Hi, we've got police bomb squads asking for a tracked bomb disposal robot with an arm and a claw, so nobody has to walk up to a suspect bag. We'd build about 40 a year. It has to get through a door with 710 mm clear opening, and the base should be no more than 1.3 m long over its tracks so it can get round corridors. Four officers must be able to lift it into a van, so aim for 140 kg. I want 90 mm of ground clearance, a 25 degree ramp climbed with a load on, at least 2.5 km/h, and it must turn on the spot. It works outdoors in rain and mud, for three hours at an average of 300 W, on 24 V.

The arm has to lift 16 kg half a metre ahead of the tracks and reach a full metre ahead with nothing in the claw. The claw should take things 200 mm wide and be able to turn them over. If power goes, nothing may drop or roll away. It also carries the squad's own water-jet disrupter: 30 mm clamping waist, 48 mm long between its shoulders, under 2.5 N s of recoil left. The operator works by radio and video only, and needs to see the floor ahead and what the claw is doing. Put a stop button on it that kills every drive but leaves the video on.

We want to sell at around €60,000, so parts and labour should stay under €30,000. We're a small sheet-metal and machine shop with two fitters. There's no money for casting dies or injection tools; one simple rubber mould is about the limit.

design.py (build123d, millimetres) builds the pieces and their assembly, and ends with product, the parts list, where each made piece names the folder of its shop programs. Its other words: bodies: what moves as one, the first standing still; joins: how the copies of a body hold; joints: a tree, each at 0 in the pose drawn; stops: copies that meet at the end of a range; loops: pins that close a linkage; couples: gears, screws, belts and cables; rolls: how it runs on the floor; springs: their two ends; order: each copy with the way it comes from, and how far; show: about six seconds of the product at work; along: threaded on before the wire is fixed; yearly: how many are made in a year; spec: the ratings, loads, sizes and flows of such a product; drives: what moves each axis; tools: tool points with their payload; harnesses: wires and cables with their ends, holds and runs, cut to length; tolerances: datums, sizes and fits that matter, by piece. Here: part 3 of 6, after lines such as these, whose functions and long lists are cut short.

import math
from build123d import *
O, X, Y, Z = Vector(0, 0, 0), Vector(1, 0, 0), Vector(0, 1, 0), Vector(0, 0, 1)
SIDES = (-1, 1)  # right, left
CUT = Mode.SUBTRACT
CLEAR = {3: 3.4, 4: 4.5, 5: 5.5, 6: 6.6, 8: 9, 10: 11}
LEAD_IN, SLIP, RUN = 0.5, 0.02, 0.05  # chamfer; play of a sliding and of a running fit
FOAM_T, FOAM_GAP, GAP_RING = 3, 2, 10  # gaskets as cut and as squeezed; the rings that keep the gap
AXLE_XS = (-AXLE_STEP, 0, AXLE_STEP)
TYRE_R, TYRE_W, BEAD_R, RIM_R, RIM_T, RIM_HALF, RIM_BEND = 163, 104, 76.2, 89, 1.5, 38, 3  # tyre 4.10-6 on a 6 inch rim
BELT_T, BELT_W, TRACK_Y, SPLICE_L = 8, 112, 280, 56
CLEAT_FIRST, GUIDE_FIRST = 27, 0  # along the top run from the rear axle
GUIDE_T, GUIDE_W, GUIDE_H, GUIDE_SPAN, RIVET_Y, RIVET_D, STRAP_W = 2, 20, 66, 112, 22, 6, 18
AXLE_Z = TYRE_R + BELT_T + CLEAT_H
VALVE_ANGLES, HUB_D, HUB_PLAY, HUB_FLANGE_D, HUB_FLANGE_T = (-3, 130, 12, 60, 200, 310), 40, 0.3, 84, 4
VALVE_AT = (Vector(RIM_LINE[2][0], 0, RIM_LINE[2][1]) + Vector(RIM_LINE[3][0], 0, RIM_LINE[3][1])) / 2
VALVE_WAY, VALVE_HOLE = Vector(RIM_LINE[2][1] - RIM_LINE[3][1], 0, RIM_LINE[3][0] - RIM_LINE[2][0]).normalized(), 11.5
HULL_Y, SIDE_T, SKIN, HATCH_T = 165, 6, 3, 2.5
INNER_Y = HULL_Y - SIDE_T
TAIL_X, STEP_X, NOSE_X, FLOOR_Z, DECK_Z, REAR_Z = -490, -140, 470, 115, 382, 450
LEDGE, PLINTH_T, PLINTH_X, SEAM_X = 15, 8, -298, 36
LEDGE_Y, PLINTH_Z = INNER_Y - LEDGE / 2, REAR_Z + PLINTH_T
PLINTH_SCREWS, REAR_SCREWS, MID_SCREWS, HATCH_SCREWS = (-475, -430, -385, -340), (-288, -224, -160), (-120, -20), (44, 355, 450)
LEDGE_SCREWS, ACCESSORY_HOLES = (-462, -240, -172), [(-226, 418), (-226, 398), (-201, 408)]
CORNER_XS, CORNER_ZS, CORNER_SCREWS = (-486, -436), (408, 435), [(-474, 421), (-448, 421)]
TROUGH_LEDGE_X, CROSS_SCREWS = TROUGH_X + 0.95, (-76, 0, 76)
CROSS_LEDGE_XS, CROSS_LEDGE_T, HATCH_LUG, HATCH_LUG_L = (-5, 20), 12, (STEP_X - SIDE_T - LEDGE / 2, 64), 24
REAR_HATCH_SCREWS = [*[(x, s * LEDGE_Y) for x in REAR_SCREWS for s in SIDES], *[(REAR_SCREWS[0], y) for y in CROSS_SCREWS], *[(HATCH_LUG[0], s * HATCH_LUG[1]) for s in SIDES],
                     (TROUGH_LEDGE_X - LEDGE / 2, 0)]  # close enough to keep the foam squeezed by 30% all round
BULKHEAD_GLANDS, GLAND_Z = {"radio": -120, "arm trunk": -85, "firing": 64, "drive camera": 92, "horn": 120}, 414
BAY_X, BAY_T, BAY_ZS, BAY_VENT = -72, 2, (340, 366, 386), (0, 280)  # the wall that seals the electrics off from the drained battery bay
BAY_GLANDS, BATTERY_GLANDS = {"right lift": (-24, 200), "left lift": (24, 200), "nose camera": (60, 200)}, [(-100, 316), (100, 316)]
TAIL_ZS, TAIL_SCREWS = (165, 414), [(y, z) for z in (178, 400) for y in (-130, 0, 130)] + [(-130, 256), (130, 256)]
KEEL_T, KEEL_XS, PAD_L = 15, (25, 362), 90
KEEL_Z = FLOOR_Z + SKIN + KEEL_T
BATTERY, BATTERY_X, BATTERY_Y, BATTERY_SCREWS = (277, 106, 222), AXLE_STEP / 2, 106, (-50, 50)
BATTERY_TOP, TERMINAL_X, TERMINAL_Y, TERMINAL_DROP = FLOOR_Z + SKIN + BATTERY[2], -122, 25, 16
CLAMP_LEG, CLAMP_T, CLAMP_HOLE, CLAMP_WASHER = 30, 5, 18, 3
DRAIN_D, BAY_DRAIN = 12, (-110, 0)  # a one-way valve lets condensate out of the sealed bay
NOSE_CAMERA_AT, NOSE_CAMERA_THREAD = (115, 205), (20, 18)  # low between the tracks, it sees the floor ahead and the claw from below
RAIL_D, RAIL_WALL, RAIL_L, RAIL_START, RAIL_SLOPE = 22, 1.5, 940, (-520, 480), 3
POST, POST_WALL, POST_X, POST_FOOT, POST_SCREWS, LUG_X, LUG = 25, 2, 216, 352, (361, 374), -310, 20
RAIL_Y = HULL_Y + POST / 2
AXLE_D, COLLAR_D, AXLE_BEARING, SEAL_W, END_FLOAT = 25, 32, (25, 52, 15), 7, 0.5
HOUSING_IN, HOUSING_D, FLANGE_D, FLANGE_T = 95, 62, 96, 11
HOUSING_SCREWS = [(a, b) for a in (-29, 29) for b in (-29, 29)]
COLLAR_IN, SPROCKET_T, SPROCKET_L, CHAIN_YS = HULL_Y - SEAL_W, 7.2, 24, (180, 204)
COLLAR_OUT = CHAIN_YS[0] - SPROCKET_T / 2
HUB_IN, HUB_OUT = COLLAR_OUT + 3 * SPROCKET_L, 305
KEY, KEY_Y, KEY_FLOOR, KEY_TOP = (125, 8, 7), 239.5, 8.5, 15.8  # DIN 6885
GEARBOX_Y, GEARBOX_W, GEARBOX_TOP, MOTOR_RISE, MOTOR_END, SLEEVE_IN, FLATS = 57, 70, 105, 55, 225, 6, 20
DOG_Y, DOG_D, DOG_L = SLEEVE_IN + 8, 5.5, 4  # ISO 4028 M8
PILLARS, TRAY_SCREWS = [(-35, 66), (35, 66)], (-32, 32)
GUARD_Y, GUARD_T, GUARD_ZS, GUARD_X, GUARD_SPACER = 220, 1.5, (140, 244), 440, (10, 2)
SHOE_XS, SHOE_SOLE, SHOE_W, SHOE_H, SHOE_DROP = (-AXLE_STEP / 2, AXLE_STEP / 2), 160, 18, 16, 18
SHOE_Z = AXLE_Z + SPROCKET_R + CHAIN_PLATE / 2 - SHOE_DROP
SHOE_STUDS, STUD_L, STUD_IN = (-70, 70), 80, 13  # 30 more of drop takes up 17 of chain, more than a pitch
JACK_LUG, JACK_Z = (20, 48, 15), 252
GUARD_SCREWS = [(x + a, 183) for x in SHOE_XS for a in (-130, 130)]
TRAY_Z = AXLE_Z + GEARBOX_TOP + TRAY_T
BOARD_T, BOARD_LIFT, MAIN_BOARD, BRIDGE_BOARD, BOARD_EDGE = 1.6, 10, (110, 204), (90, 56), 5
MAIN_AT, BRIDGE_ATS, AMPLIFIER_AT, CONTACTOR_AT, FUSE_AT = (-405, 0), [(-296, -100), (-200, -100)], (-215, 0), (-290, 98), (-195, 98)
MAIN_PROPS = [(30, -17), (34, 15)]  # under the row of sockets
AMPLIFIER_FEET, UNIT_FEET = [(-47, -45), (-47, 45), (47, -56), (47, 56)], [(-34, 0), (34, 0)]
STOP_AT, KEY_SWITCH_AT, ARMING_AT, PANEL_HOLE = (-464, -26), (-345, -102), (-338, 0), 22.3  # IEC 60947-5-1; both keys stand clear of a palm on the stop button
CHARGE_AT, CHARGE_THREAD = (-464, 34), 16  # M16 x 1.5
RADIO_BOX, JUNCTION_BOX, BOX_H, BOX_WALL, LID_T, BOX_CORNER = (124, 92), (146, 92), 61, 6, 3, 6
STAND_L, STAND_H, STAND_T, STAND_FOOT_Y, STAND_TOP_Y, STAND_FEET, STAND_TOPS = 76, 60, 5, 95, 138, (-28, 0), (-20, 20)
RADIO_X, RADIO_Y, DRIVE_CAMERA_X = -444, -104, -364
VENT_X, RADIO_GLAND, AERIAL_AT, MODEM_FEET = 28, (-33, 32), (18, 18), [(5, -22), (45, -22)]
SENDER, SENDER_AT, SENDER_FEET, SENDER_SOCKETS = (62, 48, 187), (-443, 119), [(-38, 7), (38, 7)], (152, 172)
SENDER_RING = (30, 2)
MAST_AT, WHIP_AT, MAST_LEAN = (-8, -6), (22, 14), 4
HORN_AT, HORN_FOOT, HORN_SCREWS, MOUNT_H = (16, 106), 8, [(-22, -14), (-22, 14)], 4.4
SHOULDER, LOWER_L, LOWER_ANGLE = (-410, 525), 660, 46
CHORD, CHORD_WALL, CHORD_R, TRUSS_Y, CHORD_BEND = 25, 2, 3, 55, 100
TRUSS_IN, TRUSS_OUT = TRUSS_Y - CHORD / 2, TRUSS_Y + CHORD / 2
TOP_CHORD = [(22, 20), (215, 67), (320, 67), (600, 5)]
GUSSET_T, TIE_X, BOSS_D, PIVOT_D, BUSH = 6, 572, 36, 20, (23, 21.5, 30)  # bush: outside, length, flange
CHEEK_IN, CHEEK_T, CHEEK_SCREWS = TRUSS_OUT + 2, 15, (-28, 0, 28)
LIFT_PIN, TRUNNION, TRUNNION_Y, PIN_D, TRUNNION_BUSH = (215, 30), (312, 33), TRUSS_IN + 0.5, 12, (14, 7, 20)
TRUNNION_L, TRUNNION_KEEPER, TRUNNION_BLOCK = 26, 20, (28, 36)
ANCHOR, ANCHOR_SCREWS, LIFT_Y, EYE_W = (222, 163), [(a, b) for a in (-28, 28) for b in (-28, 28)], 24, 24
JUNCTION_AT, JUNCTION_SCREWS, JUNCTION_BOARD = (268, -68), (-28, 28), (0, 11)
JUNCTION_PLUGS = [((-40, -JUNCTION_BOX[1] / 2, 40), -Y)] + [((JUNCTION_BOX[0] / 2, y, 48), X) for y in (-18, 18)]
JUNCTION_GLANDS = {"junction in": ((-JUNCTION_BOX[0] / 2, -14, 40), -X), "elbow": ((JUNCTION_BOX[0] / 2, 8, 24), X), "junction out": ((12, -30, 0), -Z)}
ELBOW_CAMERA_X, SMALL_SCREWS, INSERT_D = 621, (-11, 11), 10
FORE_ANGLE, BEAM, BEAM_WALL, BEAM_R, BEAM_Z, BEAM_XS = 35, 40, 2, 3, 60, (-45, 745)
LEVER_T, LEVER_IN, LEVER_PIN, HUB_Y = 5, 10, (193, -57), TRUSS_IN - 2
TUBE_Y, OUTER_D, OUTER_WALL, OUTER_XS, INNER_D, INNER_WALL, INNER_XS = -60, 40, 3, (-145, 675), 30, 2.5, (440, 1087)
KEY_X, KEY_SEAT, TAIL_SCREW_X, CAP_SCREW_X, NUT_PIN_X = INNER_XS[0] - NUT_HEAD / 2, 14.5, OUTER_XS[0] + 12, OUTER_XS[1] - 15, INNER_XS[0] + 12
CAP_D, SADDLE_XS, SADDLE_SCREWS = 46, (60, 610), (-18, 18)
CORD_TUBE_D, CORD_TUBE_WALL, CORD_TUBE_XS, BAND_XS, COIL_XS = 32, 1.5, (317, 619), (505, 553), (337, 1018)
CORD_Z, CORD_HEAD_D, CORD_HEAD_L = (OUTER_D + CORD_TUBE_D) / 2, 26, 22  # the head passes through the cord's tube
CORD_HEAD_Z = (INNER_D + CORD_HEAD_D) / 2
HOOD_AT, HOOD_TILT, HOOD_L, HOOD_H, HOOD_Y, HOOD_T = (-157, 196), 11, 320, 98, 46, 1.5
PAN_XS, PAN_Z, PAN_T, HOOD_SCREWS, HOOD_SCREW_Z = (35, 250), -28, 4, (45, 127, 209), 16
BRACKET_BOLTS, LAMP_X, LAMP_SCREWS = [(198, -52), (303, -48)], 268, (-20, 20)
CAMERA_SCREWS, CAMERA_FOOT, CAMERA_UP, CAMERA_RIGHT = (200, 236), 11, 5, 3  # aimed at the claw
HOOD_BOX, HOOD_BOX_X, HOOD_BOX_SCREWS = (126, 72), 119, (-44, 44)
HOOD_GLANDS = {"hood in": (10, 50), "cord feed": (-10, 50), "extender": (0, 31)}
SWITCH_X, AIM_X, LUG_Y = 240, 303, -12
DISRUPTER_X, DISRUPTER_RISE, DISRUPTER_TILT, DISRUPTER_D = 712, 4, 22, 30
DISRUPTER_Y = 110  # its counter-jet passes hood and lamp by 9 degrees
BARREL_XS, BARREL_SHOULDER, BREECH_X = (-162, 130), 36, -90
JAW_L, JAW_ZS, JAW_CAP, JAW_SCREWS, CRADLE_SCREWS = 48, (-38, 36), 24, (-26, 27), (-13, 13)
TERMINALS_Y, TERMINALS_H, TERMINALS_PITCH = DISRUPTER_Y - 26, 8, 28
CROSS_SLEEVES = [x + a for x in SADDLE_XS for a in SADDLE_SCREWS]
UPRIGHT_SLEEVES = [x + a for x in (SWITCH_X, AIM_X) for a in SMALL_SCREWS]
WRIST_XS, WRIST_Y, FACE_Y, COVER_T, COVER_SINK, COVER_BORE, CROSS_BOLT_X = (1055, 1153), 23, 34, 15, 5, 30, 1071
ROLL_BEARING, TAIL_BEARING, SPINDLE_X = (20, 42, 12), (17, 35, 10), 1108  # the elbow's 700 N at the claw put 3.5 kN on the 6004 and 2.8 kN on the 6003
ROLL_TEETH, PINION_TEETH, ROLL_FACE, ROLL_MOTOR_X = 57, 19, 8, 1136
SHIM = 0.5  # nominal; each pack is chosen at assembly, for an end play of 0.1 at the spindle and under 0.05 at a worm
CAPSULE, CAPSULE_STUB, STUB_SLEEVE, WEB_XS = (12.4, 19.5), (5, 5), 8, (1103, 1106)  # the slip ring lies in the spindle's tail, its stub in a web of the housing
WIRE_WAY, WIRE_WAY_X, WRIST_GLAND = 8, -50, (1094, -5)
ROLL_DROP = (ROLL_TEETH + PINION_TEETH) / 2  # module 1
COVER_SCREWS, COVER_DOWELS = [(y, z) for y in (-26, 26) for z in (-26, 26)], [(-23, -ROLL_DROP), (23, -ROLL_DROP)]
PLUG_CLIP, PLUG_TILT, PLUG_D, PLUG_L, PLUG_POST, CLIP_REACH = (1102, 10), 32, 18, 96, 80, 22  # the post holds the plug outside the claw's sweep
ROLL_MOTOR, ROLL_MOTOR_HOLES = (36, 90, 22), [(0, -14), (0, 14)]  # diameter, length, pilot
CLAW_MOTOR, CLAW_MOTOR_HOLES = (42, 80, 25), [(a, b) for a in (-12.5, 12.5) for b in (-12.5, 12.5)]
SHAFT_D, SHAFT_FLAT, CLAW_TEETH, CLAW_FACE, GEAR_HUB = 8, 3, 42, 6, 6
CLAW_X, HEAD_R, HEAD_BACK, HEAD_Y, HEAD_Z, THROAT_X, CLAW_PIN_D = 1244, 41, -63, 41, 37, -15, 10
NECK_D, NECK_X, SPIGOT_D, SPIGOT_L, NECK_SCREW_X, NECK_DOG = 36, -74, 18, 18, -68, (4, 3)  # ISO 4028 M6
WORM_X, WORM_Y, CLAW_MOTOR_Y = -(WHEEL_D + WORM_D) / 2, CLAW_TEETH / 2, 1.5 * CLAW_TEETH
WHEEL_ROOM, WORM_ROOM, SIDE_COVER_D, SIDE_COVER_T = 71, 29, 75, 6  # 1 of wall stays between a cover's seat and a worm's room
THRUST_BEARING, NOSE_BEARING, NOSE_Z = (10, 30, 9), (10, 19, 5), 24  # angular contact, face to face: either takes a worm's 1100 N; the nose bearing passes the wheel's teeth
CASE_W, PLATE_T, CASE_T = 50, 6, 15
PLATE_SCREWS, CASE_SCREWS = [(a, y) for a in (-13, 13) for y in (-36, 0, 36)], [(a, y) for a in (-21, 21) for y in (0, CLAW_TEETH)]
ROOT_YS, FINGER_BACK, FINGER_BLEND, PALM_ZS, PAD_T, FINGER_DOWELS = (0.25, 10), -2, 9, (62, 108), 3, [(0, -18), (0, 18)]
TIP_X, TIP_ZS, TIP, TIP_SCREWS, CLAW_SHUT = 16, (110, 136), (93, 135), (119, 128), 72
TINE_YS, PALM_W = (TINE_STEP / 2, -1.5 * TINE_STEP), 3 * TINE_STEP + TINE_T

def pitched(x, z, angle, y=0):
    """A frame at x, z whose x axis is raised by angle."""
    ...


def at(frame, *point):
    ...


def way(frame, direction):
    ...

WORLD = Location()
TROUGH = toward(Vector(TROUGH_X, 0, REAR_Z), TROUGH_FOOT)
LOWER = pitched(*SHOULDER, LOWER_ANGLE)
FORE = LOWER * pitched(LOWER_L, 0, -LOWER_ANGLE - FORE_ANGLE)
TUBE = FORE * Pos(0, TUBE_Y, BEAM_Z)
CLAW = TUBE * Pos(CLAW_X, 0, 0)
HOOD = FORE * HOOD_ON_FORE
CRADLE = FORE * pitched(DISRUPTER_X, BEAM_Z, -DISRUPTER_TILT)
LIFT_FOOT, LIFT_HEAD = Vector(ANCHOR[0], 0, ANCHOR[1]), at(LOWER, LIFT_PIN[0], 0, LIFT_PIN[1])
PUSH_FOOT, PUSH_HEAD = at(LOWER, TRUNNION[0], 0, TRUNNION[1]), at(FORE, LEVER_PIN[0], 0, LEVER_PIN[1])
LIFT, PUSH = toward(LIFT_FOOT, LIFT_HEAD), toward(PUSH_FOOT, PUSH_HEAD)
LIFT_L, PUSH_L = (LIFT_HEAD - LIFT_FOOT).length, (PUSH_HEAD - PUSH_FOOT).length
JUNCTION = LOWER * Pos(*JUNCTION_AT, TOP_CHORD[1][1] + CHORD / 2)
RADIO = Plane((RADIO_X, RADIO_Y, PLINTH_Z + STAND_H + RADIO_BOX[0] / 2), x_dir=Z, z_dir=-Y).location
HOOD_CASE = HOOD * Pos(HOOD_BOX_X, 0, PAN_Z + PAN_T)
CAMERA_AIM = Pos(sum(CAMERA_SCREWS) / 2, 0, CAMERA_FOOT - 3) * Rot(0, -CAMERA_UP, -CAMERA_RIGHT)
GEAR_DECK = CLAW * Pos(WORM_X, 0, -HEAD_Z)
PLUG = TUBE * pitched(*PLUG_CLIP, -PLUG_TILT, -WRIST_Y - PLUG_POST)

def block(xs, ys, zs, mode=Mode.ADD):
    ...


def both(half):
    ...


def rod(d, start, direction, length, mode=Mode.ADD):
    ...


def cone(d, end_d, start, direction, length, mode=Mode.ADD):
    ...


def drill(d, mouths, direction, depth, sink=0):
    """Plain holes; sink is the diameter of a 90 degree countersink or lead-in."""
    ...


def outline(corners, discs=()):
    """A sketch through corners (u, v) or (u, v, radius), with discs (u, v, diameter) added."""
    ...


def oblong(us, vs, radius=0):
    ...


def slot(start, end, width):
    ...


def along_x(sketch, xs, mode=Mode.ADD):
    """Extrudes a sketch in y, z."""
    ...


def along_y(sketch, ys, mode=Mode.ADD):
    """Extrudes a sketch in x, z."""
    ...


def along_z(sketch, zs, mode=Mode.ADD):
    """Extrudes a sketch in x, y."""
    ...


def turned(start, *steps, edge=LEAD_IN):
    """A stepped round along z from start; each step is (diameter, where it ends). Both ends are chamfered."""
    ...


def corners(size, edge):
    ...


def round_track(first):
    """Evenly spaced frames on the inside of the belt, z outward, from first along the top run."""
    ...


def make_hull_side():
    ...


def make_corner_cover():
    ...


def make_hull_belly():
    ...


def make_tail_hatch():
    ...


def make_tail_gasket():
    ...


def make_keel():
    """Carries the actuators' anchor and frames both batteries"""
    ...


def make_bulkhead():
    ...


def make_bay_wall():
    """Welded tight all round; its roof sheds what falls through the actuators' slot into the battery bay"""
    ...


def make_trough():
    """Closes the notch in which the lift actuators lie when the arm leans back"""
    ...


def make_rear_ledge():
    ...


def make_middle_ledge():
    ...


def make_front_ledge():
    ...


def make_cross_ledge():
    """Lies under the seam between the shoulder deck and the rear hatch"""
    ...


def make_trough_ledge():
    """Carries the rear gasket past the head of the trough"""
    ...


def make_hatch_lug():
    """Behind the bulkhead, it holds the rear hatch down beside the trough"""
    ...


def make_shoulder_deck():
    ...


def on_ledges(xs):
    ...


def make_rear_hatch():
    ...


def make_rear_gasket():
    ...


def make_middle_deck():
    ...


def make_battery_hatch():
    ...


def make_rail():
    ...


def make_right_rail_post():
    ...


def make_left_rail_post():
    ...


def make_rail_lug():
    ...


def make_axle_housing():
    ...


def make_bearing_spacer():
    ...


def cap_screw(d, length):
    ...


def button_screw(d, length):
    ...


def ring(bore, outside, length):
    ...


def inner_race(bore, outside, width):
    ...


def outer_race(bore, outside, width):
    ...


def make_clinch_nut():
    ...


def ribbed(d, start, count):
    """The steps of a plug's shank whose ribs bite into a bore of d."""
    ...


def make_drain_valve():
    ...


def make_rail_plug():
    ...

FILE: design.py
def make_horn():
    start, axis = Vector(4, 0, 72), way(Rot(0, -8, 0), X)
    with BuildPart() as horn:
        along_z(oblong((-30, 14), both(22), 4), (0, HORN_FOOT))  # screwed from above, as it comes off to change the left battery
        block((0, 14), both(8), (HORN_FOOT, 56))
        cone(36, 58, start - axis * 12, axis, 14)
        cone(58, 100, start + axis * 2, axis, 104)
        rod(108, start + axis * 106, axis, 6)
        cone(96, 54, start + axis * 112, -axis, 96, CUT)
        cone(40, 24, start + axis * 14, axis, 80)
        drill(CLEAR[6], [(*p, 0) for p in HORN_SCREWS], Z, HORN_FOOT)
    return horn.part


def camera(xs, width, zs, lens_d, thread, screws, foot=None):
    """A sealed camera or lamp that looks along +x; its tapped face lies on z = 0."""
    middle, into = sum(zs) / 2, Z if sum(zs) > 0 else -Z
    with BuildPart() as unit:
        along_x(oblong(both(width / 2), zs, 5), xs)
        if foot:
            block(both(foot), both(10), (0, middle))
        rod(lens_d + 6, (xs[1], 0, middle), X, 6)
        drill(lens_d, [(xs[1] + 6, 0, middle)], -X, 4)
        drill(thread, [X * a for a in screws], into, 13)
    return unit.part


DRIVE_CAMERA = (-32, 100), 56, (0, 74), 40, 5, STAND_TOPS
MAIN_CAMERA = (-26, 72), 60, (0, 68), 44, 6, ()
LAMP = both(36), 62, (0, 62), 48, 5, LAMP_SCREWS
AIM_CAMERA = (-32, 24), 50, (-72, -10), 30, 5, SMALL_SCREWS, 18
ELBOW_CAMERA = (-20, 18), 36, (-46, -12), 20


def make_drive_camera():
    (_, front), width, (_, top) = DRIVE_CAMERA[:3]
    with BuildPart() as unit:
        add(camera(*DRIVE_CAMERA))
        along_x(oblong(both(width / 2 + 1), (-1, top + 1), 6) - oblong(both(width / 2 - 2), (2, top - 2), 3), (front - 14, front))  # front cap, with two screws a side
        for s in SIDES:
            for z in (9, top - 9):
                cone(6, 4, (front - 7, s * (width / 2 + 1), z), Y * s, 1.5)
    return unit.part


def make_elbow_camera():
    """Looks square off the lower arm, out along the forearm to the claw."""
    xs, width, (face, back), lens_d = ELBOW_CAMERA
    with BuildPart() as unit:
        along_z(oblong(xs, both(width / 2), 5), (face, back))
        block(both(16), both(10), (back, 0))
        rod(lens_d + 10, Z * face, -Z, 5)
        drill(lens_d, [Z * (face - 5)], Z, 3)
        drill(5, [X * a for a in SMALL_SCREWS], -Z, 13)
    return unit.part


def make_nose_camera():
    d, length = NOSE_CAMERA_THREAD
    with BuildPart() as unit:
        turned(-length, (d, 0), (d + 8, 8), edge=1.5)
        drill(d - 4, [Z * 8], -Z, 1)
    return unit.part


def make_main_camera():
    with BuildPart() as unit:  # its swivel foot is drawn as set and locked
        add(CAMERA_AIM * camera(*MAIN_CAMERA))
        along_z(slot((CAMERA_SCREWS[0], 0), (CAMERA_SCREWS[1], 0), 24), (0, CAMERA_FOOT))
        drill(6, [X * a for a in CAMERA_SCREWS], Z, 13)
    return unit.part


def make_lamp():
    (_, front), width, (_, top) = LAMP[:3]
    with BuildPart() as unit:
        add(camera(*LAMP))
        along_x(oblong(both(width / 2 + 1.5), (2, top + 1.5), 6) - oblong(both(width / 2 - 2), (3, top - 2), 4), (front - 6, front + 2))  # bezel
        along_y(outline([(front - 6, top), (front + 30, top), (front + 30, top + 4, 1), (front - 2, top + 9, 2)]), both(width / 2 - 6))  # visor
    return unit.part


def make_video_switch():
    with BuildPart() as switch:
        along_z(oblong(both(18), both(28), 4), (-34, 0))
        rod(10, (11, -14, -34), -Z, 5)
        for a in (-9, 9):
            rod(10, (a, 28, -18), Y, 5)  # M8 sockets
        drill(5, [X * a for a in SMALL_SCREWS], -Z, 13)
    return switch.part


def make_disrupter():
    """Recoilless: a counter-jet of water leaves its tail. Its waist is clamped fast."""
    (tail, muzzle), waist = BARREL_XS, JAW_L / 2
    with BuildPart() as barrel:  # its outside only
        turned(tail, (38, BREECH_X), (BARREL_SHOULDER, -waist - 0.2), (DISRUPTER_D, waist), (BARREL_SHOULDER, waist + 10), (DISRUPTER_D - 2, muzzle), edge=1.5)
        drill(22, [Z * muzzle], -Z, 20)
        cone(32, 22, Z * tail, Z, 30, CUT)
    return barrel.part


def make_firing_terminals():
    with BuildPart() as posts:
        along_z(oblong(both(20), both(7), 3), (0, TERMINALS_H))
        for s in SIDES:
            cone(12, 10, (s * TERMINALS_PITCH / 2, 0, TERMINALS_H), Z, 12)
        drill(CLEAR[4], [O], Z, TERMINALS_H)
    return posts.part


def make_coiled_cord():
    turns, radius, wire = 25, 10, 6
    length = COIL_XS[1] - COIL_XS[0] - wire
    with BuildPart() as cord:
        with BuildLine(mode=Mode.PRIVATE):
            path = Helix(length / turns, length, radius, center=Z * wire / 2)
        with BuildSketch(Plane(path @ 0, z_dir=path % 0)):
            RegularPolygon(wire / 2, 6)
        sweep(path=path, is_frenet=True)
    return cord.part


def make_cord_socket():
    with BuildPart() as socket:
        turned(-14, (14, -4), (CORD_TUBE_D - 1, 0), *ribbed(CORD_TUBE_D - 2 * CORD_TUBE_WALL, 0, 4), (CORD_TUBE_D - 4, COIL_XS[0] - CORD_TUBE_XS[0]))
    return socket.part


def make_cord_head():
    with BuildPart() as head:
        rod(CORD_HEAD_D, Z * CORD_HEAD_Z, X, CORD_HEAD_L)
    return head.part


def make_wrist_plug():
    with BuildPart() as plug:
        turned(0, (12, 6), (PLUG_D, 40), (21, 56), (PLUG_D, 82), (12, PLUG_L), edge=1.5)
    return plug.part


def make_plug_clip():
    centre = (-6, -PLUG_D / 2 - 1, CLIP_REACH)
    with BuildPart() as clip:
        rod(PLUG_D + 4, centre, X, 12)
        block(both(6), (-2, 0), (-7, CLIP_REACH))
        drill(PLUG_D, [centre], X, 12)
        drill(CLEAR[6], [O], -Y, 2)
    return clip.part


# Where the copies stand

def facing(frame, point, direction):
    """A frame at a point of another, with its z along direction."""
    return frame * Plane(point, z_dir=direction).location


def lengthwise(frame, x, y=0, z=0, turn=0):
    """A frame whose z runs along another's x."""
    return frame * Pos(x, y, z) * Rot(0, 90, 0) * Rot(0, 0, turn)


def stacked(frames, *heights):
    return [frame * Pos(0, 0, z) for frame in frames for z in heights]


def on_board(frames, size, z):
    return [frame * Pos(*p, z) for frame in frames for p in corners(size, BOARD_EDGE)]


FLIP, ABOUT = Rot(180, 0, 0), Rot(0, 0, 180)
AXLES = [Plane((x, 0, AXLE_Z), x_dir=Z if x else -Z, z_dir=Y * s).location for s in SIDES for x in AXLE_XS]
DRIVEN, IDLE = AXLES[::3], AXLES[1:3] + AXLES[4:]
WHEELS = [Plane((x, s * TRACK_Y, AXLE_Z), x_dir=X, z_dir=Y * s).location * Rot(0, 0, angle) for (s, x), angle in zip([(s, x) for s in SIDES for x in AXLE_XS], VALVE_ANGLES)]
TRACKS = [Pos(0, s * TRACK_Y, AXLE_Z) for s in SIDES]
GUIDES = [track * place for track in TRACKS for place in round_track(GUIDE_FIRST)]
POST_SEATS = [facing(WORLD, (POST_X, s * (HULL_Y + POST_WALL), z), Y * s) for s in SIDES for z in POST_SCREWS]
GUARD_SEATS = [facing(WORLD, (x, s * HULL_Y, z), Y * s) for s in SIDES for x, z in GUARD_SCREWS]
SHOES = [Pos(x, s * y) for s in SIDES for x, y in zip(SHOE_XS, CHAIN_YS)]
JACKS = [frame * Pos(a, 0) for frame in SHOES for a in SHOE_STUDS]
TAIL_SEATS = [facing(WORLD, (TAIL_X, *p), -X) for p in TAIL_SCREWS]
BATTERY_SEATS = [facing(WORLD, (BATTERY_X + a, s * HULL_Y, BATTERY_TOP + CLAMP_HOLE), Y * s) for s in SIDES for a in BATTERY_SCREWS]
TRAY, PLINTH = Pos(0, 0, TRAY_Z), Pos(0, 0, PLINTH_Z)
MAIN = TRAY * Pos(*MAIN_AT, BOARD_LIFT)
BRIDGES = [*[TRAY * Pos(*p, BOARD_LIFT) for p in BRIDGE_ATS], JUNCTION * Pos(*JUNCTION_BOARD, BOX_WALL + BOARD_LIFT), HOOD_CASE * Pos(0, 0, BOX_WALL + BOARD_LIFT)]
AMPLIFIER, CONTACTOR, FUSE = (TRAY * Pos(*p) for p in (AMPLIFIER_AT, CONTACTOR_AT, FUSE_AT))
CONTACTOR_H, FUSE_H = 52, 38
BATTERIES = [Pos(BATTERY_X, s * BATTERY_Y, FLOOR_Z + SKIN) for s in SIDES]
PADS = [frame * Plane((-out.X * (BATTERY[0] / 2 + FOAM_GAP), -out.Y * (BATTERY[1] / 2 + FOAM_GAP), KEEL_T / 2), x_dir=Z, z_dir=out).location for s, frame in zip(SIDES, BATTERIES) for out in (X, -X, Y * s)]
STANDS = [PLINTH * Pos(RADIO_X, 0), PLINTH * Pos(DRIVE_CAMERA_X, 0) * ABOUT]
SENDER_FOOT, HORN = PLINTH * Pos(*SENDER_AT), Pos(*HORN_AT, DECK_Z + HATCH_T)
SPINDLE, ROLL_SHAFT = lengthwise(TUBE, SPINDLE_X), lengthwise(TUBE, ROLL_MOTOR_X, 0, -ROLL_DROP)
ROLL_PINION = ROLL_SHAFT * Pos(0, 0, WRIST_XS[1] - 1 - ROLL_FACE - ROLL_MOTOR_X)
BARREL, TERMINALS = lengthwise(CRADLE, 0, DISRUPTER_Y, DISRUPTER_RISE), CRADLE * Pos(0, TERMINALS_Y, JAW_ZS[1])
ZOOM = HOOD * Pos(0, 0, PAN_Z + PAN_T) * CAMERA_AIM
CLAW_SHAFT = GEAR_DECK * Pos(0, CLAW_MOTOR_Y) * Rot(0, 0, 180 + 180 / CLAW_TEETH) * FLIP
WORMS = [CLAW * Pos(WORM_X, s * WORM_Y) * Rot(0, 0, 180 + turn) for s, turn in ((1, 0), (-1, 180 / CLAW_TEETH))]
CLAW_GEARS = stacked([CLAW_SHAFT] + [frame * FLIP for frame in stacked(WORMS, -HEAD_Z)], PLATE_T + 0.5)
FINGERS = [CLAW, CLAW * FLIP]
TINES = [frame * Pos(0, y) for frame in FINGERS for y in TINE_YS]
PINS = {"shoulder": (LOWER, CHEEK_IN + CHEEK_T), "elbow": (FORE, TRUSS_OUT), "anchor": (LIFT, TRUSS_IN), "lift": (Pos(LIFT_HEAD), TRUSS_IN), "lever": (Pos(PUSH_HEAD), LEVER_IN + LEVER_T), "claw": (CLAW, HEAD_Y)}
TIE_MOUNTS = {name: (host, frame * Plane(point, x_dir=along, z_dir=out).location) for name, host, frame, point, out, along in (
    ("radio", "Shoulder deck-1", PLINTH, (-312, -126, 0), Z, X),
    ("arm trunk", "Shoulder deck-1", PLINTH, (-310, -60, 0), Z, X),
    ("arm trunk on the hatch", "Rear hatch-1", WORLD, (-180, -88, REAR_Z + FOAM_GAP + HATCH_T), Z, X),
    ("firing on the deck", "Shoulder deck-1", PLINTH, (-310, 32, 0), Z, X),
    ("firing below the elbow", "Cross tie-1", LOWER, (TIE_X, 30, CHORD / 2), Z, X),
    ("below the elbow", "Cross tie-1", LOWER, (TIE_X + CHORD / 2, -31, 0), X, Z),
    ("elbow camera", "Top chord-2", LOWER, (245, TRUSS_Y, TOP_CHORD[1][1] + CHORD / 2), Z, X),
    ("video from the deck", "Top chord-2", LOWER, (235, TRUSS_OUT, TOP_CHORD[1][1]), Y, X),
    ("video to the forearm", "Lower chord-2", LOWER, (300, TRUSS_OUT, 0), Y, Z),
    ("video on the forearm", "Forearm beam-1", FORE, (110, BEAM / 2, BEAM_Z - 4), Y, X + Z * 2),
    ("main camera", "Forearm beam-1", FORE, (205, 8, BEAM_Z + BEAM / 2), Z, X),
    ("firing on the forearm", "Forearm beam-1", FORE, (15, BEAM / 2, BEAM_Z + 8), Y, X),
    ("above the elbow", "Camera pan-1", HOOD, (50, 11, PAN_Z), -Z, X),
    ("cord feed behind", "Camera pan-1", HOOD, (50, -22, PAN_Z), -Z, X),
    ("cord feed ahead", "Camera pan-1", HOOD, (160, -28, PAN_Z), -Z, X),
    ("nose camera in the bay", "Hull side-2", WORLD, (-235, INNER_Y, 385), -Y, X),
    *[(f"keel {k}", "Keel-1", WORLD, (x, 42, KEEL_Z), Z, X) for k, x in enumerate((40, 160, 290), 1)],
)}
GLANDS = {
    **{name: ("Bulkhead-1", facing(WORLD, (STEP_X, y, GLAND_Z), X)) for name, y in BULKHEAD_GLANDS.items()},
    **{name: ("Bay wall-1", facing(WORLD, (BAY_X, *p), X)) for name, p in BAY_GLANDS.items()},
    "radio box": ("Radio box-1", facing(RADIO, (RADIO_GLAND[0], -RADIO_BOX[1] / 2, RADIO_GLAND[1]), -Y)),
    **{name: ("Junction box-1", facing(JUNCTION, *mouth)) for name, mouth in JUNCTION_GLANDS.items()},
    **{name: ("Hood box-1", facing(HOOD_CASE, (-HOOD_BOX[0] / 2, *p), -X)) for name, p in HOOD_GLANDS.items()},
    "wrist": ("Wrist housing-1", facing(TUBE, (WRIST_GLAND[0], -WRIST_Y, WRIST_GLAND[1]), -Y)),
}
SMALL_GLANDS, TRUNK_GLANDS = ("firing", "drive camera", "horn", "nose camera"), ("arm trunk", "junction in")
LEAD_GLANDS = [name for name in GLANDS if name not in SMALL_GLANDS + TRUNK_GLANDS]
GLAND_COPIES = {name: f"{piece}-{n}" for piece, names in (("Cable gland", SMALL_GLANDS), ("Lead gland", LEAD_GLANDS), ("Trunk gland", TRUNK_GLANDS)) for n, name in enumerate(names, 1)}
BAY_BREATHER = facing(WORLD, (BAY_X, *BAY_VENT), X)
NOSE_CAMERA = facing(WORLD, (NOSE_X, *NOSE_CAMERA_AT), X)


def behind_bay_wall(frames):
    return [frame * FLIP for frame in stacked(frames, -BAY_T)]


def pin_ends(side, *names):
    return [facing(PINS[name][0], Y * side * PINS[name][1], Y * side) for name in names]


PLACES = {
    "Hull side": [Pos(0, s * (HULL_Y - SIDE_T / 2), 0) for s in SIDES],
    "Hull belly": [WORLD],
    "Keel": [Pos(0, 0, FLOOR_Z + SKIN)],
    "Bulkhead": [WORLD],
    "Bay wall": [WORLD],
    "Trough": [TROUGH],
    "Rear ledge": [Pos(0, s * LEDGE_Y, REAR_Z) for s in SIDES],
    "Middle ledge": [Pos(0, s * LEDGE_Y, DECK_Z) for s in SIDES],
    "Front ledge": [Pos(0, s * LEDGE_Y, DECK_Z) for s in SIDES],
    "Cross ledge": [Pos(PLINTH_X, 0, REAR_Z)],
    "Trough ledge": [Pos(TROUGH_LEDGE_X, 0, REAR_Z)],

    "Hatch lug": [Pos(HATCH_LUG[0], s * HATCH_LUG[1], REAR_Z) for s in SIDES],
    "Drain valve": [Pos(*BAY_DRAIN, FLOOR_Z) * FLIP],
    "Shoulder deck": [Pos(0, 0, REAR_Z)],
    "Rear hatch": [Pos(0, 0, REAR_Z + FOAM_GAP)],
    "Rear gasket": [Pos(0, 0, REAR_Z)],
    "Tail hatch": [Pos(TAIL_X - FOAM_GAP, 0)],
    "Tail gasket": [Pos(TAIL_X, 0)],
    "Gap ring": [Pos(*p, REAR_Z) for p in REAR_HATCH_SCREWS] + TAIL_SEATS,
    "Clinch nut": [frame * FLIP for frame in stacked(TAIL_SEATS, -SKIN)] + BATTERY_SEATS + [HORN * Pos(*p, -HATCH_T) * FLIP for p in HORN_SCREWS],
    "Tail hatch screw, thread lock": stacked(TAIL_SEATS, FOAM_GAP + HATCH_T),
    "Middle deck": [Pos(0, 0, DECK_Z)],
    "Battery hatch": [Pos(0, 0, DECK_Z)],
    "Deck screw, thread lock": [PLINTH * Pos(x, s * LEDGE_Y) for x in PLINTH_SCREWS for s in SIDES],
    "Hatch screw, thread lock": [Pos(*p, REAR_Z + FOAM_GAP + HATCH_T) for p in REAR_HATCH_SCREWS] + [Pos(*p, DECK_Z + HATCH_T) for p in on_ledges(MID_SCREWS + HATCH_SCREWS)],
    "Ledge screw, thread lock": [facing(WORLD, (x, s * HULL_Y, REAR_Z - LEDGE / 2), Y * s) for s in SIDES for x in LEDGE_SCREWS],
    "Blanking screw, thread lock": [facing(WORLD, (x, s * HULL_Y, z), Y * s) for s in SIDES for x, z in ACCESSORY_HOLES] + [facing(JUNCTION, *plug) for plug in JUNCTION_PLUGS],
    "Corner cover": [Pos(0, s * (HULL_Y + HATCH_T / 2)) for s in SIDES],
    "Corner screw, thread lock": [facing(WORLD, (x, s * (HULL_Y + HATCH_T), z), Y * s) for s in SIDES for x, z in CORNER_SCREWS],
    "Rail": [pitched(*RAIL_START, -RAIL_SLOPE, s * RAIL_Y) for s in SIDES],
    "Right rail post": [Pos(POST_X, -RAIL_Y, POST_FOOT)],
    "Left rail post": [Pos(POST_X, RAIL_Y, POST_FOOT)],
    "Rail lug": [PLINTH * Pos(LUG_X, s * LEDGE_Y) for s in SIDES],
    "Rail plug": [facing(pitched(*RAIL_START, -RAIL_SLOPE, s * RAIL_Y), X * x, out) for s in SIDES for x, out in ((0, -X), (RAIL_L, X))],
    "Post screw": POST_SEATS,
    "Lug screw": [PLINTH * Pos(LUG_X, s * LEDGE_Y, LUG) for s in SIDES],
    "Axle housing": AXLES,
    "Housing screw, thread lock": [frame * Pos(a, b, HULL_Y) for frame in AXLES for a, b in HOUSING_SCREWS],
    "Axle bearing outer ring": stacked(AXLES, HOUSING_IN, COLLAR_IN - AXLE_BEARING[2]),
    "Axle bearing inner ring": stacked(AXLES, HOUSING_IN, COLLAR_IN - AXLE_BEARING[2]),
    "Bearing spacer": stacked(AXLES, HOUSING_IN + AXLE_BEARING[2]),
    "Axle seal": stacked(AXLES, COLLAR_IN + 1),
    "Drive axle": DRIVEN,
    "Axle": IDLE,
    "Axle key": [frame * Pos(KEY_FLOOR, 0, KEY_Y) for frame in AXLES],
    "Sprocket": [AXLES[3 * side + k] * Pos(0, 0, COLLAR_OUT + row * SPROCKET_L) for side in (0, 1) for k, row in ((0, 0), (1, 0), (1, 1), (2, 1))],
    "Sprocket spacer": [AXLES[3 * side + k] * Pos(0, 0, COLLAR_OUT + row * SPROCKET_L) for side in (0, 1) for k, row in ((0, 1), (2, 0))] + stacked(AXLES, HUB_IN - SPROCKET_L),
    "Chain": [Pos(x, s * y, AXLE_Z) * turn for s in SIDES for x, y, turn in zip(AXLE_XS[::2], CHAIN_YS, (WORLD, ABOUT))],
    "Chain shoe": stacked(SHOES, SHOE_Z),
    "Jack lug": [Pos(x + a, s * HULL_Y, JACK_Z) * turn for s, turn in zip(SIDES, (ABOUT, WORLD)) for x in SHOE_XS for a in SHOE_STUDS],
    "Jack stud": stacked(JACKS, SHOE_Z + SHOE_H - STUD_IN + STUD_L),
    "Jack nut": [frame * FLIP for frame in stacked(JACKS, JACK_Z)] + stacked(JACKS, JACK_Z + JACK_LUG[2]),
    "Chain guard": [Pos(0, s * GUARD_Y, sum(GUARD_ZS) / 2) * turn for s, turn in zip(SIDES, (ABOUT, WORLD))],
    "Guard spacer": GUARD_SEATS,
    "Guard screw, thread lock": stacked(GUARD_SEATS, GUARD_Y - HULL_Y),
    "Wheel hub": stacked(AXLES, HUB_IN),
    "Hub flange": stacked(WHEELS, -RIM_T - HUB_FLANGE_T),
    "Outer rim": WHEELS,
    "Inner rim": [frame * FLIP for frame in WHEELS],
    "Tyre": WHEELS,
    "Valve": [facing(frame, VALVE_AT, VALVE_WAY) for frame in WHEELS],
    "End washer": stacked(AXLES, HUB_OUT) + [frame * FLIP for frame in stacked(IDLE, HOUSING_IN)] + pin_ends(1, "shoulder", "elbow"),
    "End bolt, thread lock": stacked(stacked(AXLES, HUB_OUT) + [frame * FLIP for frame in stacked(IDLE, HOUSING_IN)] + pin_ends(1, "shoulder", "elbow"), 2.5),
    "Track belt": TRACKS,
    "Cleat": [track * place * Pos(0, 0, BELT_T) for track in TRACKS for place in round_track(CLEAT_FIRST)],
    "Track guide": GUIDES,
    "Rivet strap": stacked(GUIDES, BELT_T),
    "Track rivet": [frame * Pos(0, s * RIVET_Y, BELT_T + GUIDE_T) for frame in GUIDES for s in SIDES],
    "Drive motor": [Pos(AXLE_XS[0], s * GEARBOX_Y, AXLE_Z) for s in SIDES],
    "Drive motor output": DRIVEN,
    "Drive set screw, thread lock": [facing(frame, (FLATS / 2 + 20 - DOG_L, 0, DOG_Y), X) for frame in DRIVEN],
    "Torque pillar": [facing(WORLD, (AXLE_XS[0] + a, s * INNER_Y, AXLE_Z + b), Y * -s) for s in SIDES for a, b in PILLARS],
    "Pillar screw": [facing(WORLD, (AXLE_XS[0] + a, s * HULL_Y, AXLE_Z + b), Y * s) for s in SIDES for a, b in PILLARS],
    "Battery": BATTERIES,
    "Battery pad": PADS,
    "Battery clamp": [Pos(BATTERY_X, s * INNER_Y, BATTERY_TOP) * turn for s, turn in zip(SIDES, (WORLD, ABOUT))],
    "Battery washer": [frame * FLIP for frame in stacked(BATTERY_SEATS, -SIDE_T - CLAMP_T)],
    "Battery screw, nylon patch": [frame * FLIP for frame in stacked(BATTERY_SEATS, -SIDE_T - CLAMP_T - CLAMP_WASHER)],
    "Electronics tray": [TRAY],
    "Tray screw, thread lock": [TRAY * Pos(AXLE_XS[0] + a, s * GEARBOX_Y) for a in TRAY_SCREWS for s in SIDES],
    "Main board": [MAIN],
    "Bridge board": BRIDGES,
    "Board spacer": on_board([MAIN], MAIN_BOARD, -BOARD_LIFT) + on_board(BRIDGES, BRIDGE_BOARD, -BOARD_LIFT) + [MAIN * Pos(*p, -BOARD_LIFT) for p in MAIN_PROPS],
    "Board screw, thread lock": on_board([MAIN], MAIN_BOARD, BOARD_T) + on_board(BRIDGES, BRIDGE_BOARD, BOARD_T) + [MAIN * Pos(*p, BOARD_T) for p in MAIN_PROPS],
    "Drive amplifier": [AMPLIFIER],
    "Contactor": [CONTACTOR],
    "Main fuse": [FUSE],
    "Unit screw, thread lock": [AMPLIFIER * Pos(*p, 4) for p in AMPLIFIER_FEET] + [frame * Pos(*p, 4) for frame in (CONTACTOR, FUSE) for p in UNIT_FEET] + [RADIO * Pos(*p, BOX_WALL + 4) for p in MODEM_FEET],
    "Emergency stop button": [PLINTH * Pos(*STOP_AT)],
    "Stop contacts": [Pos(*STOP_AT, REAR_Z)],
    "Key switch": [PLINTH * Pos(*KEY_SWITCH_AT)],
    "Key contacts": [Pos(*KEY_SWITCH_AT, REAR_Z)],
    "Arming switch": [PLINTH * Pos(*ARMING_AT)],
    "Arming contacts": [Pos(*ARMING_AT, REAR_Z)],
    "Charge socket": [PLINTH * Pos(*CHARGE_AT)],
    "Cable gland": [GLANDS[name][1] for name in SMALL_GLANDS],
    "Lead gland": [GLANDS[name][1] for name in LEAD_GLANDS],
    "Trunk gland": [GLANDS[name][1] for name in TRUNK_GLANDS],
    "Gland nut": behind_bay_wall(GLANDS[name][1] for name in BAY_GLANDS),
    "Battery gland": [facing(WORLD, (BAY_X, *p), X) for p in BATTERY_GLANDS],
    "Battery gland nut": behind_bay_wall(facing(WORLD, (BAY_X, *p), X) for p in BATTERY_GLANDS),
    "Tie mount": [frame for _, frame in TIE_MOUNTS.values()],
    "Radio stand": STANDS[:1],
    "Camera stand": STANDS[1:],
    "Stand screw, thread lock": [frame * Pos(a, -STAND_FOOT_Y, STAND_T) for frame in STANDS for a in STAND_FEET] + [frame * Pos(a, -STAND_TOP_Y, STAND_H - STAND_T) * FLIP for frame in STANDS for a in STAND_TOPS],
    "Radio box": [RADIO],
    "Radio lid": stacked([RADIO], BOX_H),
    "Radio gasket": stacked([RADIO], BOX_H - FOAM_GAP),
    "Lid screw, thread lock": [frame * Pos(*p, BOX_H + LID_T) for frame, size in ((RADIO, RADIO_BOX), (JUNCTION, JUNCTION_BOX), (HOOD_CASE, HOOD_BOX)) for p in corners(size, BOX_CORNER)],
    "Breather": [RADIO * Pos(VENT_X, 0, BOX_H + LID_T), BAY_BREATHER],
    "Breather nut": [RADIO * Pos(VENT_X, 0, BOX_H) * FLIP] + behind_bay_wall([BAY_BREATHER]),
    "Radio modem": stacked([RADIO], BOX_WALL),
    "Stub aerial": [Pos(at(RADIO, RADIO_BOX[0] / 2, *AERIAL_AT))],
    "Video sender": [SENDER_FOOT],
    "Sender seal": [SENDER_FOOT * Pos(0, 0, 0.375 * SENDER_RING[1])],
    "Sender screw, thread lock": [SENDER_FOOT * Pos(*p, 3) for p in SENDER_FEET],
    "Mast aerial": [SENDER_FOOT * Pos(*MAST_AT, SENDER[2])],
    "Whip aerial": [SENDER_FOOT * Pos(*WHIP_AT, SENDER[2])],
    "Drive camera": [PLINTH * Pos(DRIVE_CAMERA_X, STAND_TOP_Y, STAND_H)],
    "Nose camera": [NOSE_CAMERA],
    "Nose camera nut": [NOSE_CAMERA * Pos(0, 0, -SKIN) * FLIP],
    "Horn": [HORN],
    "Horn screw, nylon patch": [HORN * Pos(*p, HORN_FOOT) for p in HORN_SCREWS],
    "Shoulder cheek": [Pos(SHOULDER[0], s * (CHEEK_IN + CHEEK_T / 2), SHOULDER[1]) for s in SIDES],
    "Cheek screw, thread lock": [Pos(SHOULDER[0] + a, s * (CHEEK_IN + CHEEK_T / 2), REAR_Z) * FLIP for s in SIDES for a in CHEEK_SCREWS],
    "Anchor block": [Pos(LIFT_FOOT)],
    "Anchor screw, thread lock": [Pos(ANCHOR[0] + a, b, FLOOR_Z) * FLIP for a, b in ANCHOR_SCREWS],
    "Shoulder pin": pin_ends(-1, "shoulder"),
    "Elbow pin": pin_ends(-1, "elbow"),
    "Lift pin": pin_ends(-1, "anchor", "lift"),
    "Lever pin": pin_ends(-1, "lever"),
    "Claw pin": pin_ends(-1, "claw"),
    "Pin washer": pin_ends(1, "anchor", "lift", "lever", "claw"),
    "Pin screw, thread lock": stacked(pin_ends(1, "anchor", "lift", "lever", "claw"), 1.6),
    "Lift actuator": [LIFT * Pos(0, s * LIFT_Y) for s in SIDES],
    "Lift rod": [LIFT * Pos(LIFT_L, s * LIFT_Y) for s in SIDES],
    "Eye spacer": [facing(Pos(LIFT_HEAD), Y * (EYE_W / 2 + 0.5 - LIFT_Y), Y)],
    "Lower chord": [LOWER * Pos(0, s * TRUSS_Y) for s in SIDES],
    "Top chord": [LOWER * Pos(0, s * TRUSS_Y) for s in SIDES],
    "Chord sleeve": [LOWER * Pos(ELBOW_CAMERA_X + a, s * TRUSS_Y, -CHORD / 2) for s in SIDES for a in SMALL_SCREWS],
    "Chord insert": [LOWER * Pos(JUNCTION_AT[0] + a, s * TRUSS_Y, TOP_CHORD[1][1] + CHORD / 2) for s in SIDES for a in JUNCTION_SCREWS],
    "Gusset": [LOWER * Pos(0, s * (TRUSS_IN - GUSSET_T / 2)) for s in SIDES],
    "Cross tie": [LOWER * Pos(TIE_X, 0)],
    "Shoulder boss": [facing(LOWER, -Y * TRUSS_OUT, Y)],
    "Elbow boss": [facing(FORE, Y * s * TRUSS_IN, Y * s) for s in SIDES],
    "Pivot bush": [facing(frame, Y * s * half, Y * s) for frame, half in ((LOWER, TRUSS_OUT), (FORE, HUB_Y)) for s in SIDES],
    "Trunnion bush": [facing(PUSH, Y * s * (TRUSS_IN - GUSSET_T), Y * -s) for s in SIDES],
    "Junction box": [JUNCTION],
    "Junction lid": stacked([JUNCTION], BOX_H),
    "Junction gasket": stacked([JUNCTION], BOX_H - FOAM_GAP),
    "Junction screw, thread lock": [JUNCTION * Pos(a, -TRUSS_Y - JUNCTION_AT[1], BOX_WALL) for a in JUNCTION_SCREWS],
    "Elbow camera": [LOWER * Pos(ELBOW_CAMERA_X, TRUSS_Y, -CHORD / 2)],
    "Elbow camera screw": [LOWER * Pos(ELBOW_CAMERA_X + a, TRUSS_Y, CHORD / 2) for a in SMALL_SCREWS],
    "Elbow actuator": [PUSH],
    "Elbow motor": [facing(PUSH, (80, 17, 35), Y)],
    "Elbow rod": [PUSH * Pos(PUSH_L, 0)],
    "Trunnion pin": [PUSH * Plane(Y * s * TRUNNION_Y, x_dir=Z, z_dir=Y * s).location for s in SIDES],
    "Trunnion keeper": [PUSH * Pos(0, s * (TRUNNION_Y - TRUNNION_KEEPER), TRUNNION_BLOCK[1] / 2) * FLIP for s in SIDES],
    "Forearm beam": [FORE * Pos(0, 0, BEAM_Z)],
    "Cradle sleeve": [facing(FORE, (DISRUPTER_X + a, -BEAM / 2, BEAM_Z), Y) for a in CRADLE_SCREWS],
    "Large sleeve": [facing(FORE, (x, -BEAM / 2, BEAM_Z), Y) for x in CROSS_SLEEVES],
    "Small sleeve": [FORE * Pos(x, 0, BEAM_Z - BEAM / 2) for x in UPRIGHT_SLEEVES],
    "Lever plate": [FORE * Pos(0, s * (LEVER_IN + LEVER_T / 2)) for s in SIDES],
    "Elbow hub": [facing(FORE, -Y * HUB_Y, Y)],
    "Hood lug": [FORE * Pos(0, LUG_Y)],
    "Beam plug": [FORE * Pos(x, 0, BEAM_Z) * Rot(0, 90 * s, 0) for x, s in zip(BEAM_XS, SIDES)],
    "Hood bracket": [HOOD],
    "Bracket screw": [facing(HOOD, (x, LUG_Y - SKIN, z), -Y) for x, z in BRACKET_BOLTS],
    "Bracket nut": [facing(HOOD, (x, LUG_Y + GUSSET_T, z), Y) for x, z in BRACKET_BOLTS],
    "Camera pan": [HOOD],
    "Camera hood": [HOOD],
    "Hood screw, thread lock": [facing(HOOD, (x, s * HOOD_Y, HOOD_SCREW_Z), Y * s) for s in SIDES for x in HOOD_SCREWS],
    "Hood box": [HOOD_CASE],
    "Hood box lid": stacked([HOOD_CASE], BOX_H),
    "Hood box gasket": stacked([HOOD_CASE], BOX_H - FOAM_GAP),
    "Hood box screw, thread lock": [HOOD_CASE * Pos(a, 0, -PAN_T - under) * FLIP for a, under in zip(HOOD_BOX_SCREWS, (0, SKIN))],
    "Main camera": stacked([HOOD], PAN_Z + PAN_T),
    "Camera screw, thread lock": [HOOD * Pos(x, 0, PAN_Z - SKIN) * FLIP for x in CAMERA_SCREWS],
    "Lamp": [HOOD * Pos(LAMP_X, 0, HOOD_H)],
    "Lamp screw, thread lock": [HOOD * Pos(LAMP_X + a, 0, HOOD_H - HOOD_T) * FLIP for a in LAMP_SCREWS],
    "Video switch": [FORE * Pos(SWITCH_X, 0, BEAM_Z - BEAM / 2)],
    "Aiming camera": [FORE * Pos(AIM_X, 0, BEAM_Z - BEAM / 2)],
    "Beam screw": [FORE * Pos(x + a, 0, BEAM_Z + BEAM / 2) for x in (SWITCH_X, AIM_X) for a in SMALL_SCREWS],
    "Disrupter cradle": [CRADLE],
    "Disrupter cap": [CRADLE],
    "Disrupter": [BARREL],
    "Firing terminals": [TERMINALS],
    "Terminal screw, nylon patch": stacked([TERMINALS], TERMINALS_H),
    "Cradle screw": [facing(FORE, (DISRUPTER_X + a, -BEAM / 2, BEAM_Z), -Y) for a in CRADLE_SCREWS],
    "Disrupter screw, nylon patch": [facing(CRADLE, (0, DISRUPTER_Y + JAW_CAP, z), Y) for z in JAW_SCREWS],
    "Outer tube": [TUBE],
    "Saddle": [TUBE * Pos(x, 0) for x in SADDLE_XS],
    "Saddle screw": [facing(FORE, (x + a, BEAM / 2, BEAM_Z), Y) for x in SADDLE_XS for a in SADDLE_SCREWS],
    "Extender gearbox": [TUBE * Pos(OUTER_XS[0], 0)],
    "Extender motor": [facing(TUBE, (OUTER_XS[0] - 34, 25, 20), Y)],
    "Lead screw": [lengthwise(TUBE, OUTER_XS[0] - 36)],
    "Tail screw, thread lock": [facing(TUBE, (TAIL_SCREW_X, 0, s * OUTER_D / 2), Z * s) for s in SIDES],
    "Guide cap": [lengthwise(TUBE, OUTER_XS[1])],
    "Guide cap screw, thread lock": [facing(TUBE, (CAP_SCREW_X, s * CAP_D / 2, 0), Y * s) for s in SIDES],
    "Inner tube": [TUBE],
    "Extender nut": [lengthwise(TUBE, INNER_XS[0])],
    "Nut pin": [facing(TUBE, (NUT_PIN_X, s * INNER_D / 2, 0), Y * -s) for s in SIDES],
    "Key screw, thread lock": [facing(TUBE, (KEY_X, KEY_SEAT, 0), Y)],
    "Cord tube": [TUBE * Pos(CORD_TUBE_XS[0], 0, CORD_Z)],
    "Hose clip": [TUBE * Pos(x, 0) for x in BAND_XS],
    "Coiled cord": [lengthwise(TUBE, COIL_XS[0], 0, CORD_Z)],
    "Cord socket": [lengthwise(TUBE, CORD_TUBE_XS[0], 0, CORD_Z)],
    "Cord head": [TUBE * Pos(COIL_XS[1], 0)],
    "Cord clip": [TUBE * Pos(COIL_XS[1] + CORD_HEAD_L / 2 + 2, 0)],
    "Wrist housing": [TUBE],
    "Cross bolt, thread lock": [facing(TUBE, (CROSS_BOLT_X, -WRIST_Y, 0), -Y)],
    "Wrist cover": [TUBE * Pos(WRIST_XS[1], 0)],
    "Cover dowel": [lengthwise(TUBE, WRIST_XS[1] - 9, *p) for p in COVER_DOWELS],
    "Cover screw, thread lock": [lengthwise(TUBE, WRIST_XS[1] + COVER_T - COVER_SINK, *p) for p in COVER_SCREWS],
    "Roll motor": [ROLL_SHAFT],
    "Roll motor shaft": [ROLL_SHAFT],
    "Motor screw, thread lock": [lengthwise(TUBE, ROLL_MOTOR_X + 4, b, -ROLL_DROP) for _, b in ROLL_MOTOR_HOLES],
    "Roll pinion": [ROLL_PINION],
    "Gear set screw, thread lock": [facing(frame, (SHAFT_FLAT - SLIP + 4, 0, face + GEAR_HUB / 2), X) for frame, face in [(ROLL_PINION, ROLL_FACE)] + [(gear, CLAW_FACE) for gear in CLAW_GEARS]],
    "Roll spindle": [SPINDLE],
    "Roll bearing outer ring": [lengthwise(TUBE, WRIST_XS[1])],
    "Roll bearing inner ring": [lengthwise(TUBE, WRIST_XS[1])],
    "Tail bearing outer ring": [SPINDLE],
    "Tail bearing inner ring": [SPINDLE],
    "Spindle shim": stacked([SPINDLE], TAIL_BEARING[2]),
    "Slip ring stator": [SPINDLE],
    "Slip ring rotor": [SPINDLE],
    "Slip ring sleeve": [lengthwise(TUBE, WEB_XS[0])],
    "Plug post": [facing(PLUG, O, Y)],
    "Plug clip": [PLUG],
    "Plug screw, thread lock": [facing(PLUG, -Y * 2, -Y)],
    "Wrist connector": [lengthwise(PLUG, -16, -PLUG_D / 2 - 1, CLIP_REACH)],
    "Claw head": [CLAW],
    "Claw cover": [facing(CLAW, Y * s * (HEAD_Y - SIDE_COVER_T), Y * s) for s in SIDES],
    "Neck set screw, thread lock": [facing(CLAW, (NECK_SCREW_X, s * NECK_D / 2, 0), Y * s) for s in SIDES],
    "Claw motor plate": [GEAR_DECK],
    "Plate screw, thread lock": [GEAR_DECK * Pos(*p, -PLATE_T) * FLIP for p in [(a, CLAW_MOTOR_Y + b) for a, b in CLAW_MOTOR_HOLES] + PLATE_SCREWS],
    "Claw gear case": stacked([GEAR_DECK], -PLATE_T),
    "Case screw": [GEAR_DECK * Pos(*p, -PLATE_T - CASE_T) * FLIP for p in CASE_SCREWS],
    "Claw motor": [GEAR_DECK * Pos(0, CLAW_MOTOR_Y) * FLIP],
    "Claw motor shaft": [CLAW_SHAFT],
    "Claw gear": CLAW_GEARS,
    "Upper worm": WORMS[:1],
    "Lower worm": WORMS[1:],
    "Upper worm wheel": [FINGERS[0] * Rot(-90, 0, 0)],
    "Lower worm wheel": [FINGERS[1] * Rot(-90, 0, 0)],
    "Worm shim": stacked(WORMS, -HEAD_Z),
    "Thrust bearing outer ring": stacked(WORMS, SHIM - HEAD_Z),
    "Thrust bearing inner ring": stacked(WORMS, SHIM - HEAD_Z),
    "Nose bearing outer ring": stacked(WORMS, NOSE_Z),
    "Nose bearing inner ring": stacked(WORMS, NOSE_Z),
    "Finger": FINGERS,
    "Finger dowel": [facing(frame, (x, 1, z), Y) for frame in FINGERS for x, z in FINGER_DOWELS],
    "Finger tip": TINES,
    "Finger pad": FINGERS,
    "Tip pad": TINES,
    "Tip screw, thread lock": [facing(frame, (FINGER_BACK, 0, z), -X) for frame in TINES for z in TIP_SCREWS],
}


def copies(name, piece):
    return [place * piece for place in PLACES[name]]


if __name__ == "__main__":
    assembly = Compound(children=[
        *copies("Hull side", make_hull_side()),  # Hull side
        *copies("Hull belly", make_hull_belly()),  # Hull belly
        *copies("Keel", make_keel()),  # Keel
        *copies("Bulkhead", make_bulkhead()),  # Bulkhead
        *copies("Bay wall", make_bay_wall()),  # Bay wall
        *copies("Trough", make_trough()),  # Trough
        *copies("Rear ledge", make_rear_ledge()),  # Rear ledge
        *copies("Middle ledge", make_middle_ledge()),  # Middle ledge
        *copies("Front ledge", make_front_ledge()),  # Front ledge
        *copies("Cross ledge", make_cross_ledge()),  # Cross ledge
        *copies("Trough ledge", make_trough_ledge()),  # Trough ledge
        *copies("Hatch lug", make_hatch_lug()),  # Hatch lug
        *copies("Drain valve", make_drain_valve()),  # Drain valve
        *copies("Shoulder deck", make_shoulder_deck()),  # Shoulder deck
        *copies("Rear hatch", make_rear_hatch()),  # Rear hatch
        *copies("Rear gasket", make_rear_gasket()),  # Rear gasket
        *copies("Tail hatch", make_tail_hatch()),  # Tail hatch
        *copies("Tail gasket", make_tail_gasket()),  # Tail gasket
        *copies("Gap ring", ring(6.3, GAP_RING, FOAM_GAP)),  # Gap ring
        *copies("Clinch nut", make_clinch_nut()),  # Clinch nut
        *copies("Tail hatch screw, thread lock", button_screw(6, 12)),  # Tail hatch screw, thread lock
        *copies("Middle deck", make_middle_deck()),  # Middle deck
        *copies("Battery hatch", make_battery_hatch()),  # Battery hatch
        *copies("Deck screw, thread lock", cap_screw(6, 20)),  # Deck screw, thread lock
        *copies("Hatch screw, thread lock", button_screw(6, 16)),  # Hatch screw, thread lock
        *copies("Ledge screw, thread lock", button_screw(5, 16)),  # Ledge screw, thread lock
        *copies("Blanking screw, thread lock", button_screw(4, 6)),  # Blanking screw, thread lock
        *copies("Corner cover", make_corner_cover()),  # Corner cover
        *copies("Corner screw, thread lock", button_screw(4, 8)),  # Corner screw, thread lock
        *copies("Rail", make_rail()),  # Rail
        *copies("Right rail post", make_right_rail_post()),  # Right rail post
        *copies("Left rail post", make_left_rail_post()),  # Left rail post
        *copies("Rail lug", make_rail_lug()),  # Rail lug
        *copies("Rail plug", make_rail_plug()),  # Rail plug
        *copies("Post screw", cap_screw(5, 8)),  # Post screw
        *copies("Lug screw", cap_screw(6, 40)),  # Lug screw
        *copies("Axle housing", make_axle_housing()),  # Axle housing
        *copies("Housing screw, thread lock", button_screw(6, 16)),  # Housing screw, thread lock
        *copies("Axle bearing outer ring", outer_race(*AXLE_BEARING)),  # Axle bearing outer ring
        *copies("Axle bearing inner ring", inner_race(*AXLE_BEARING)),  # Axle bearing inner ring
        *copies("Bearing spacer", make_bearing_spacer()),  # Bearing spacer
        *copies("Axle seal", ring(COLLAR_D, AXLE_BEARING[1] + 0.25, SEAL_W - 1)),  # Axle seal
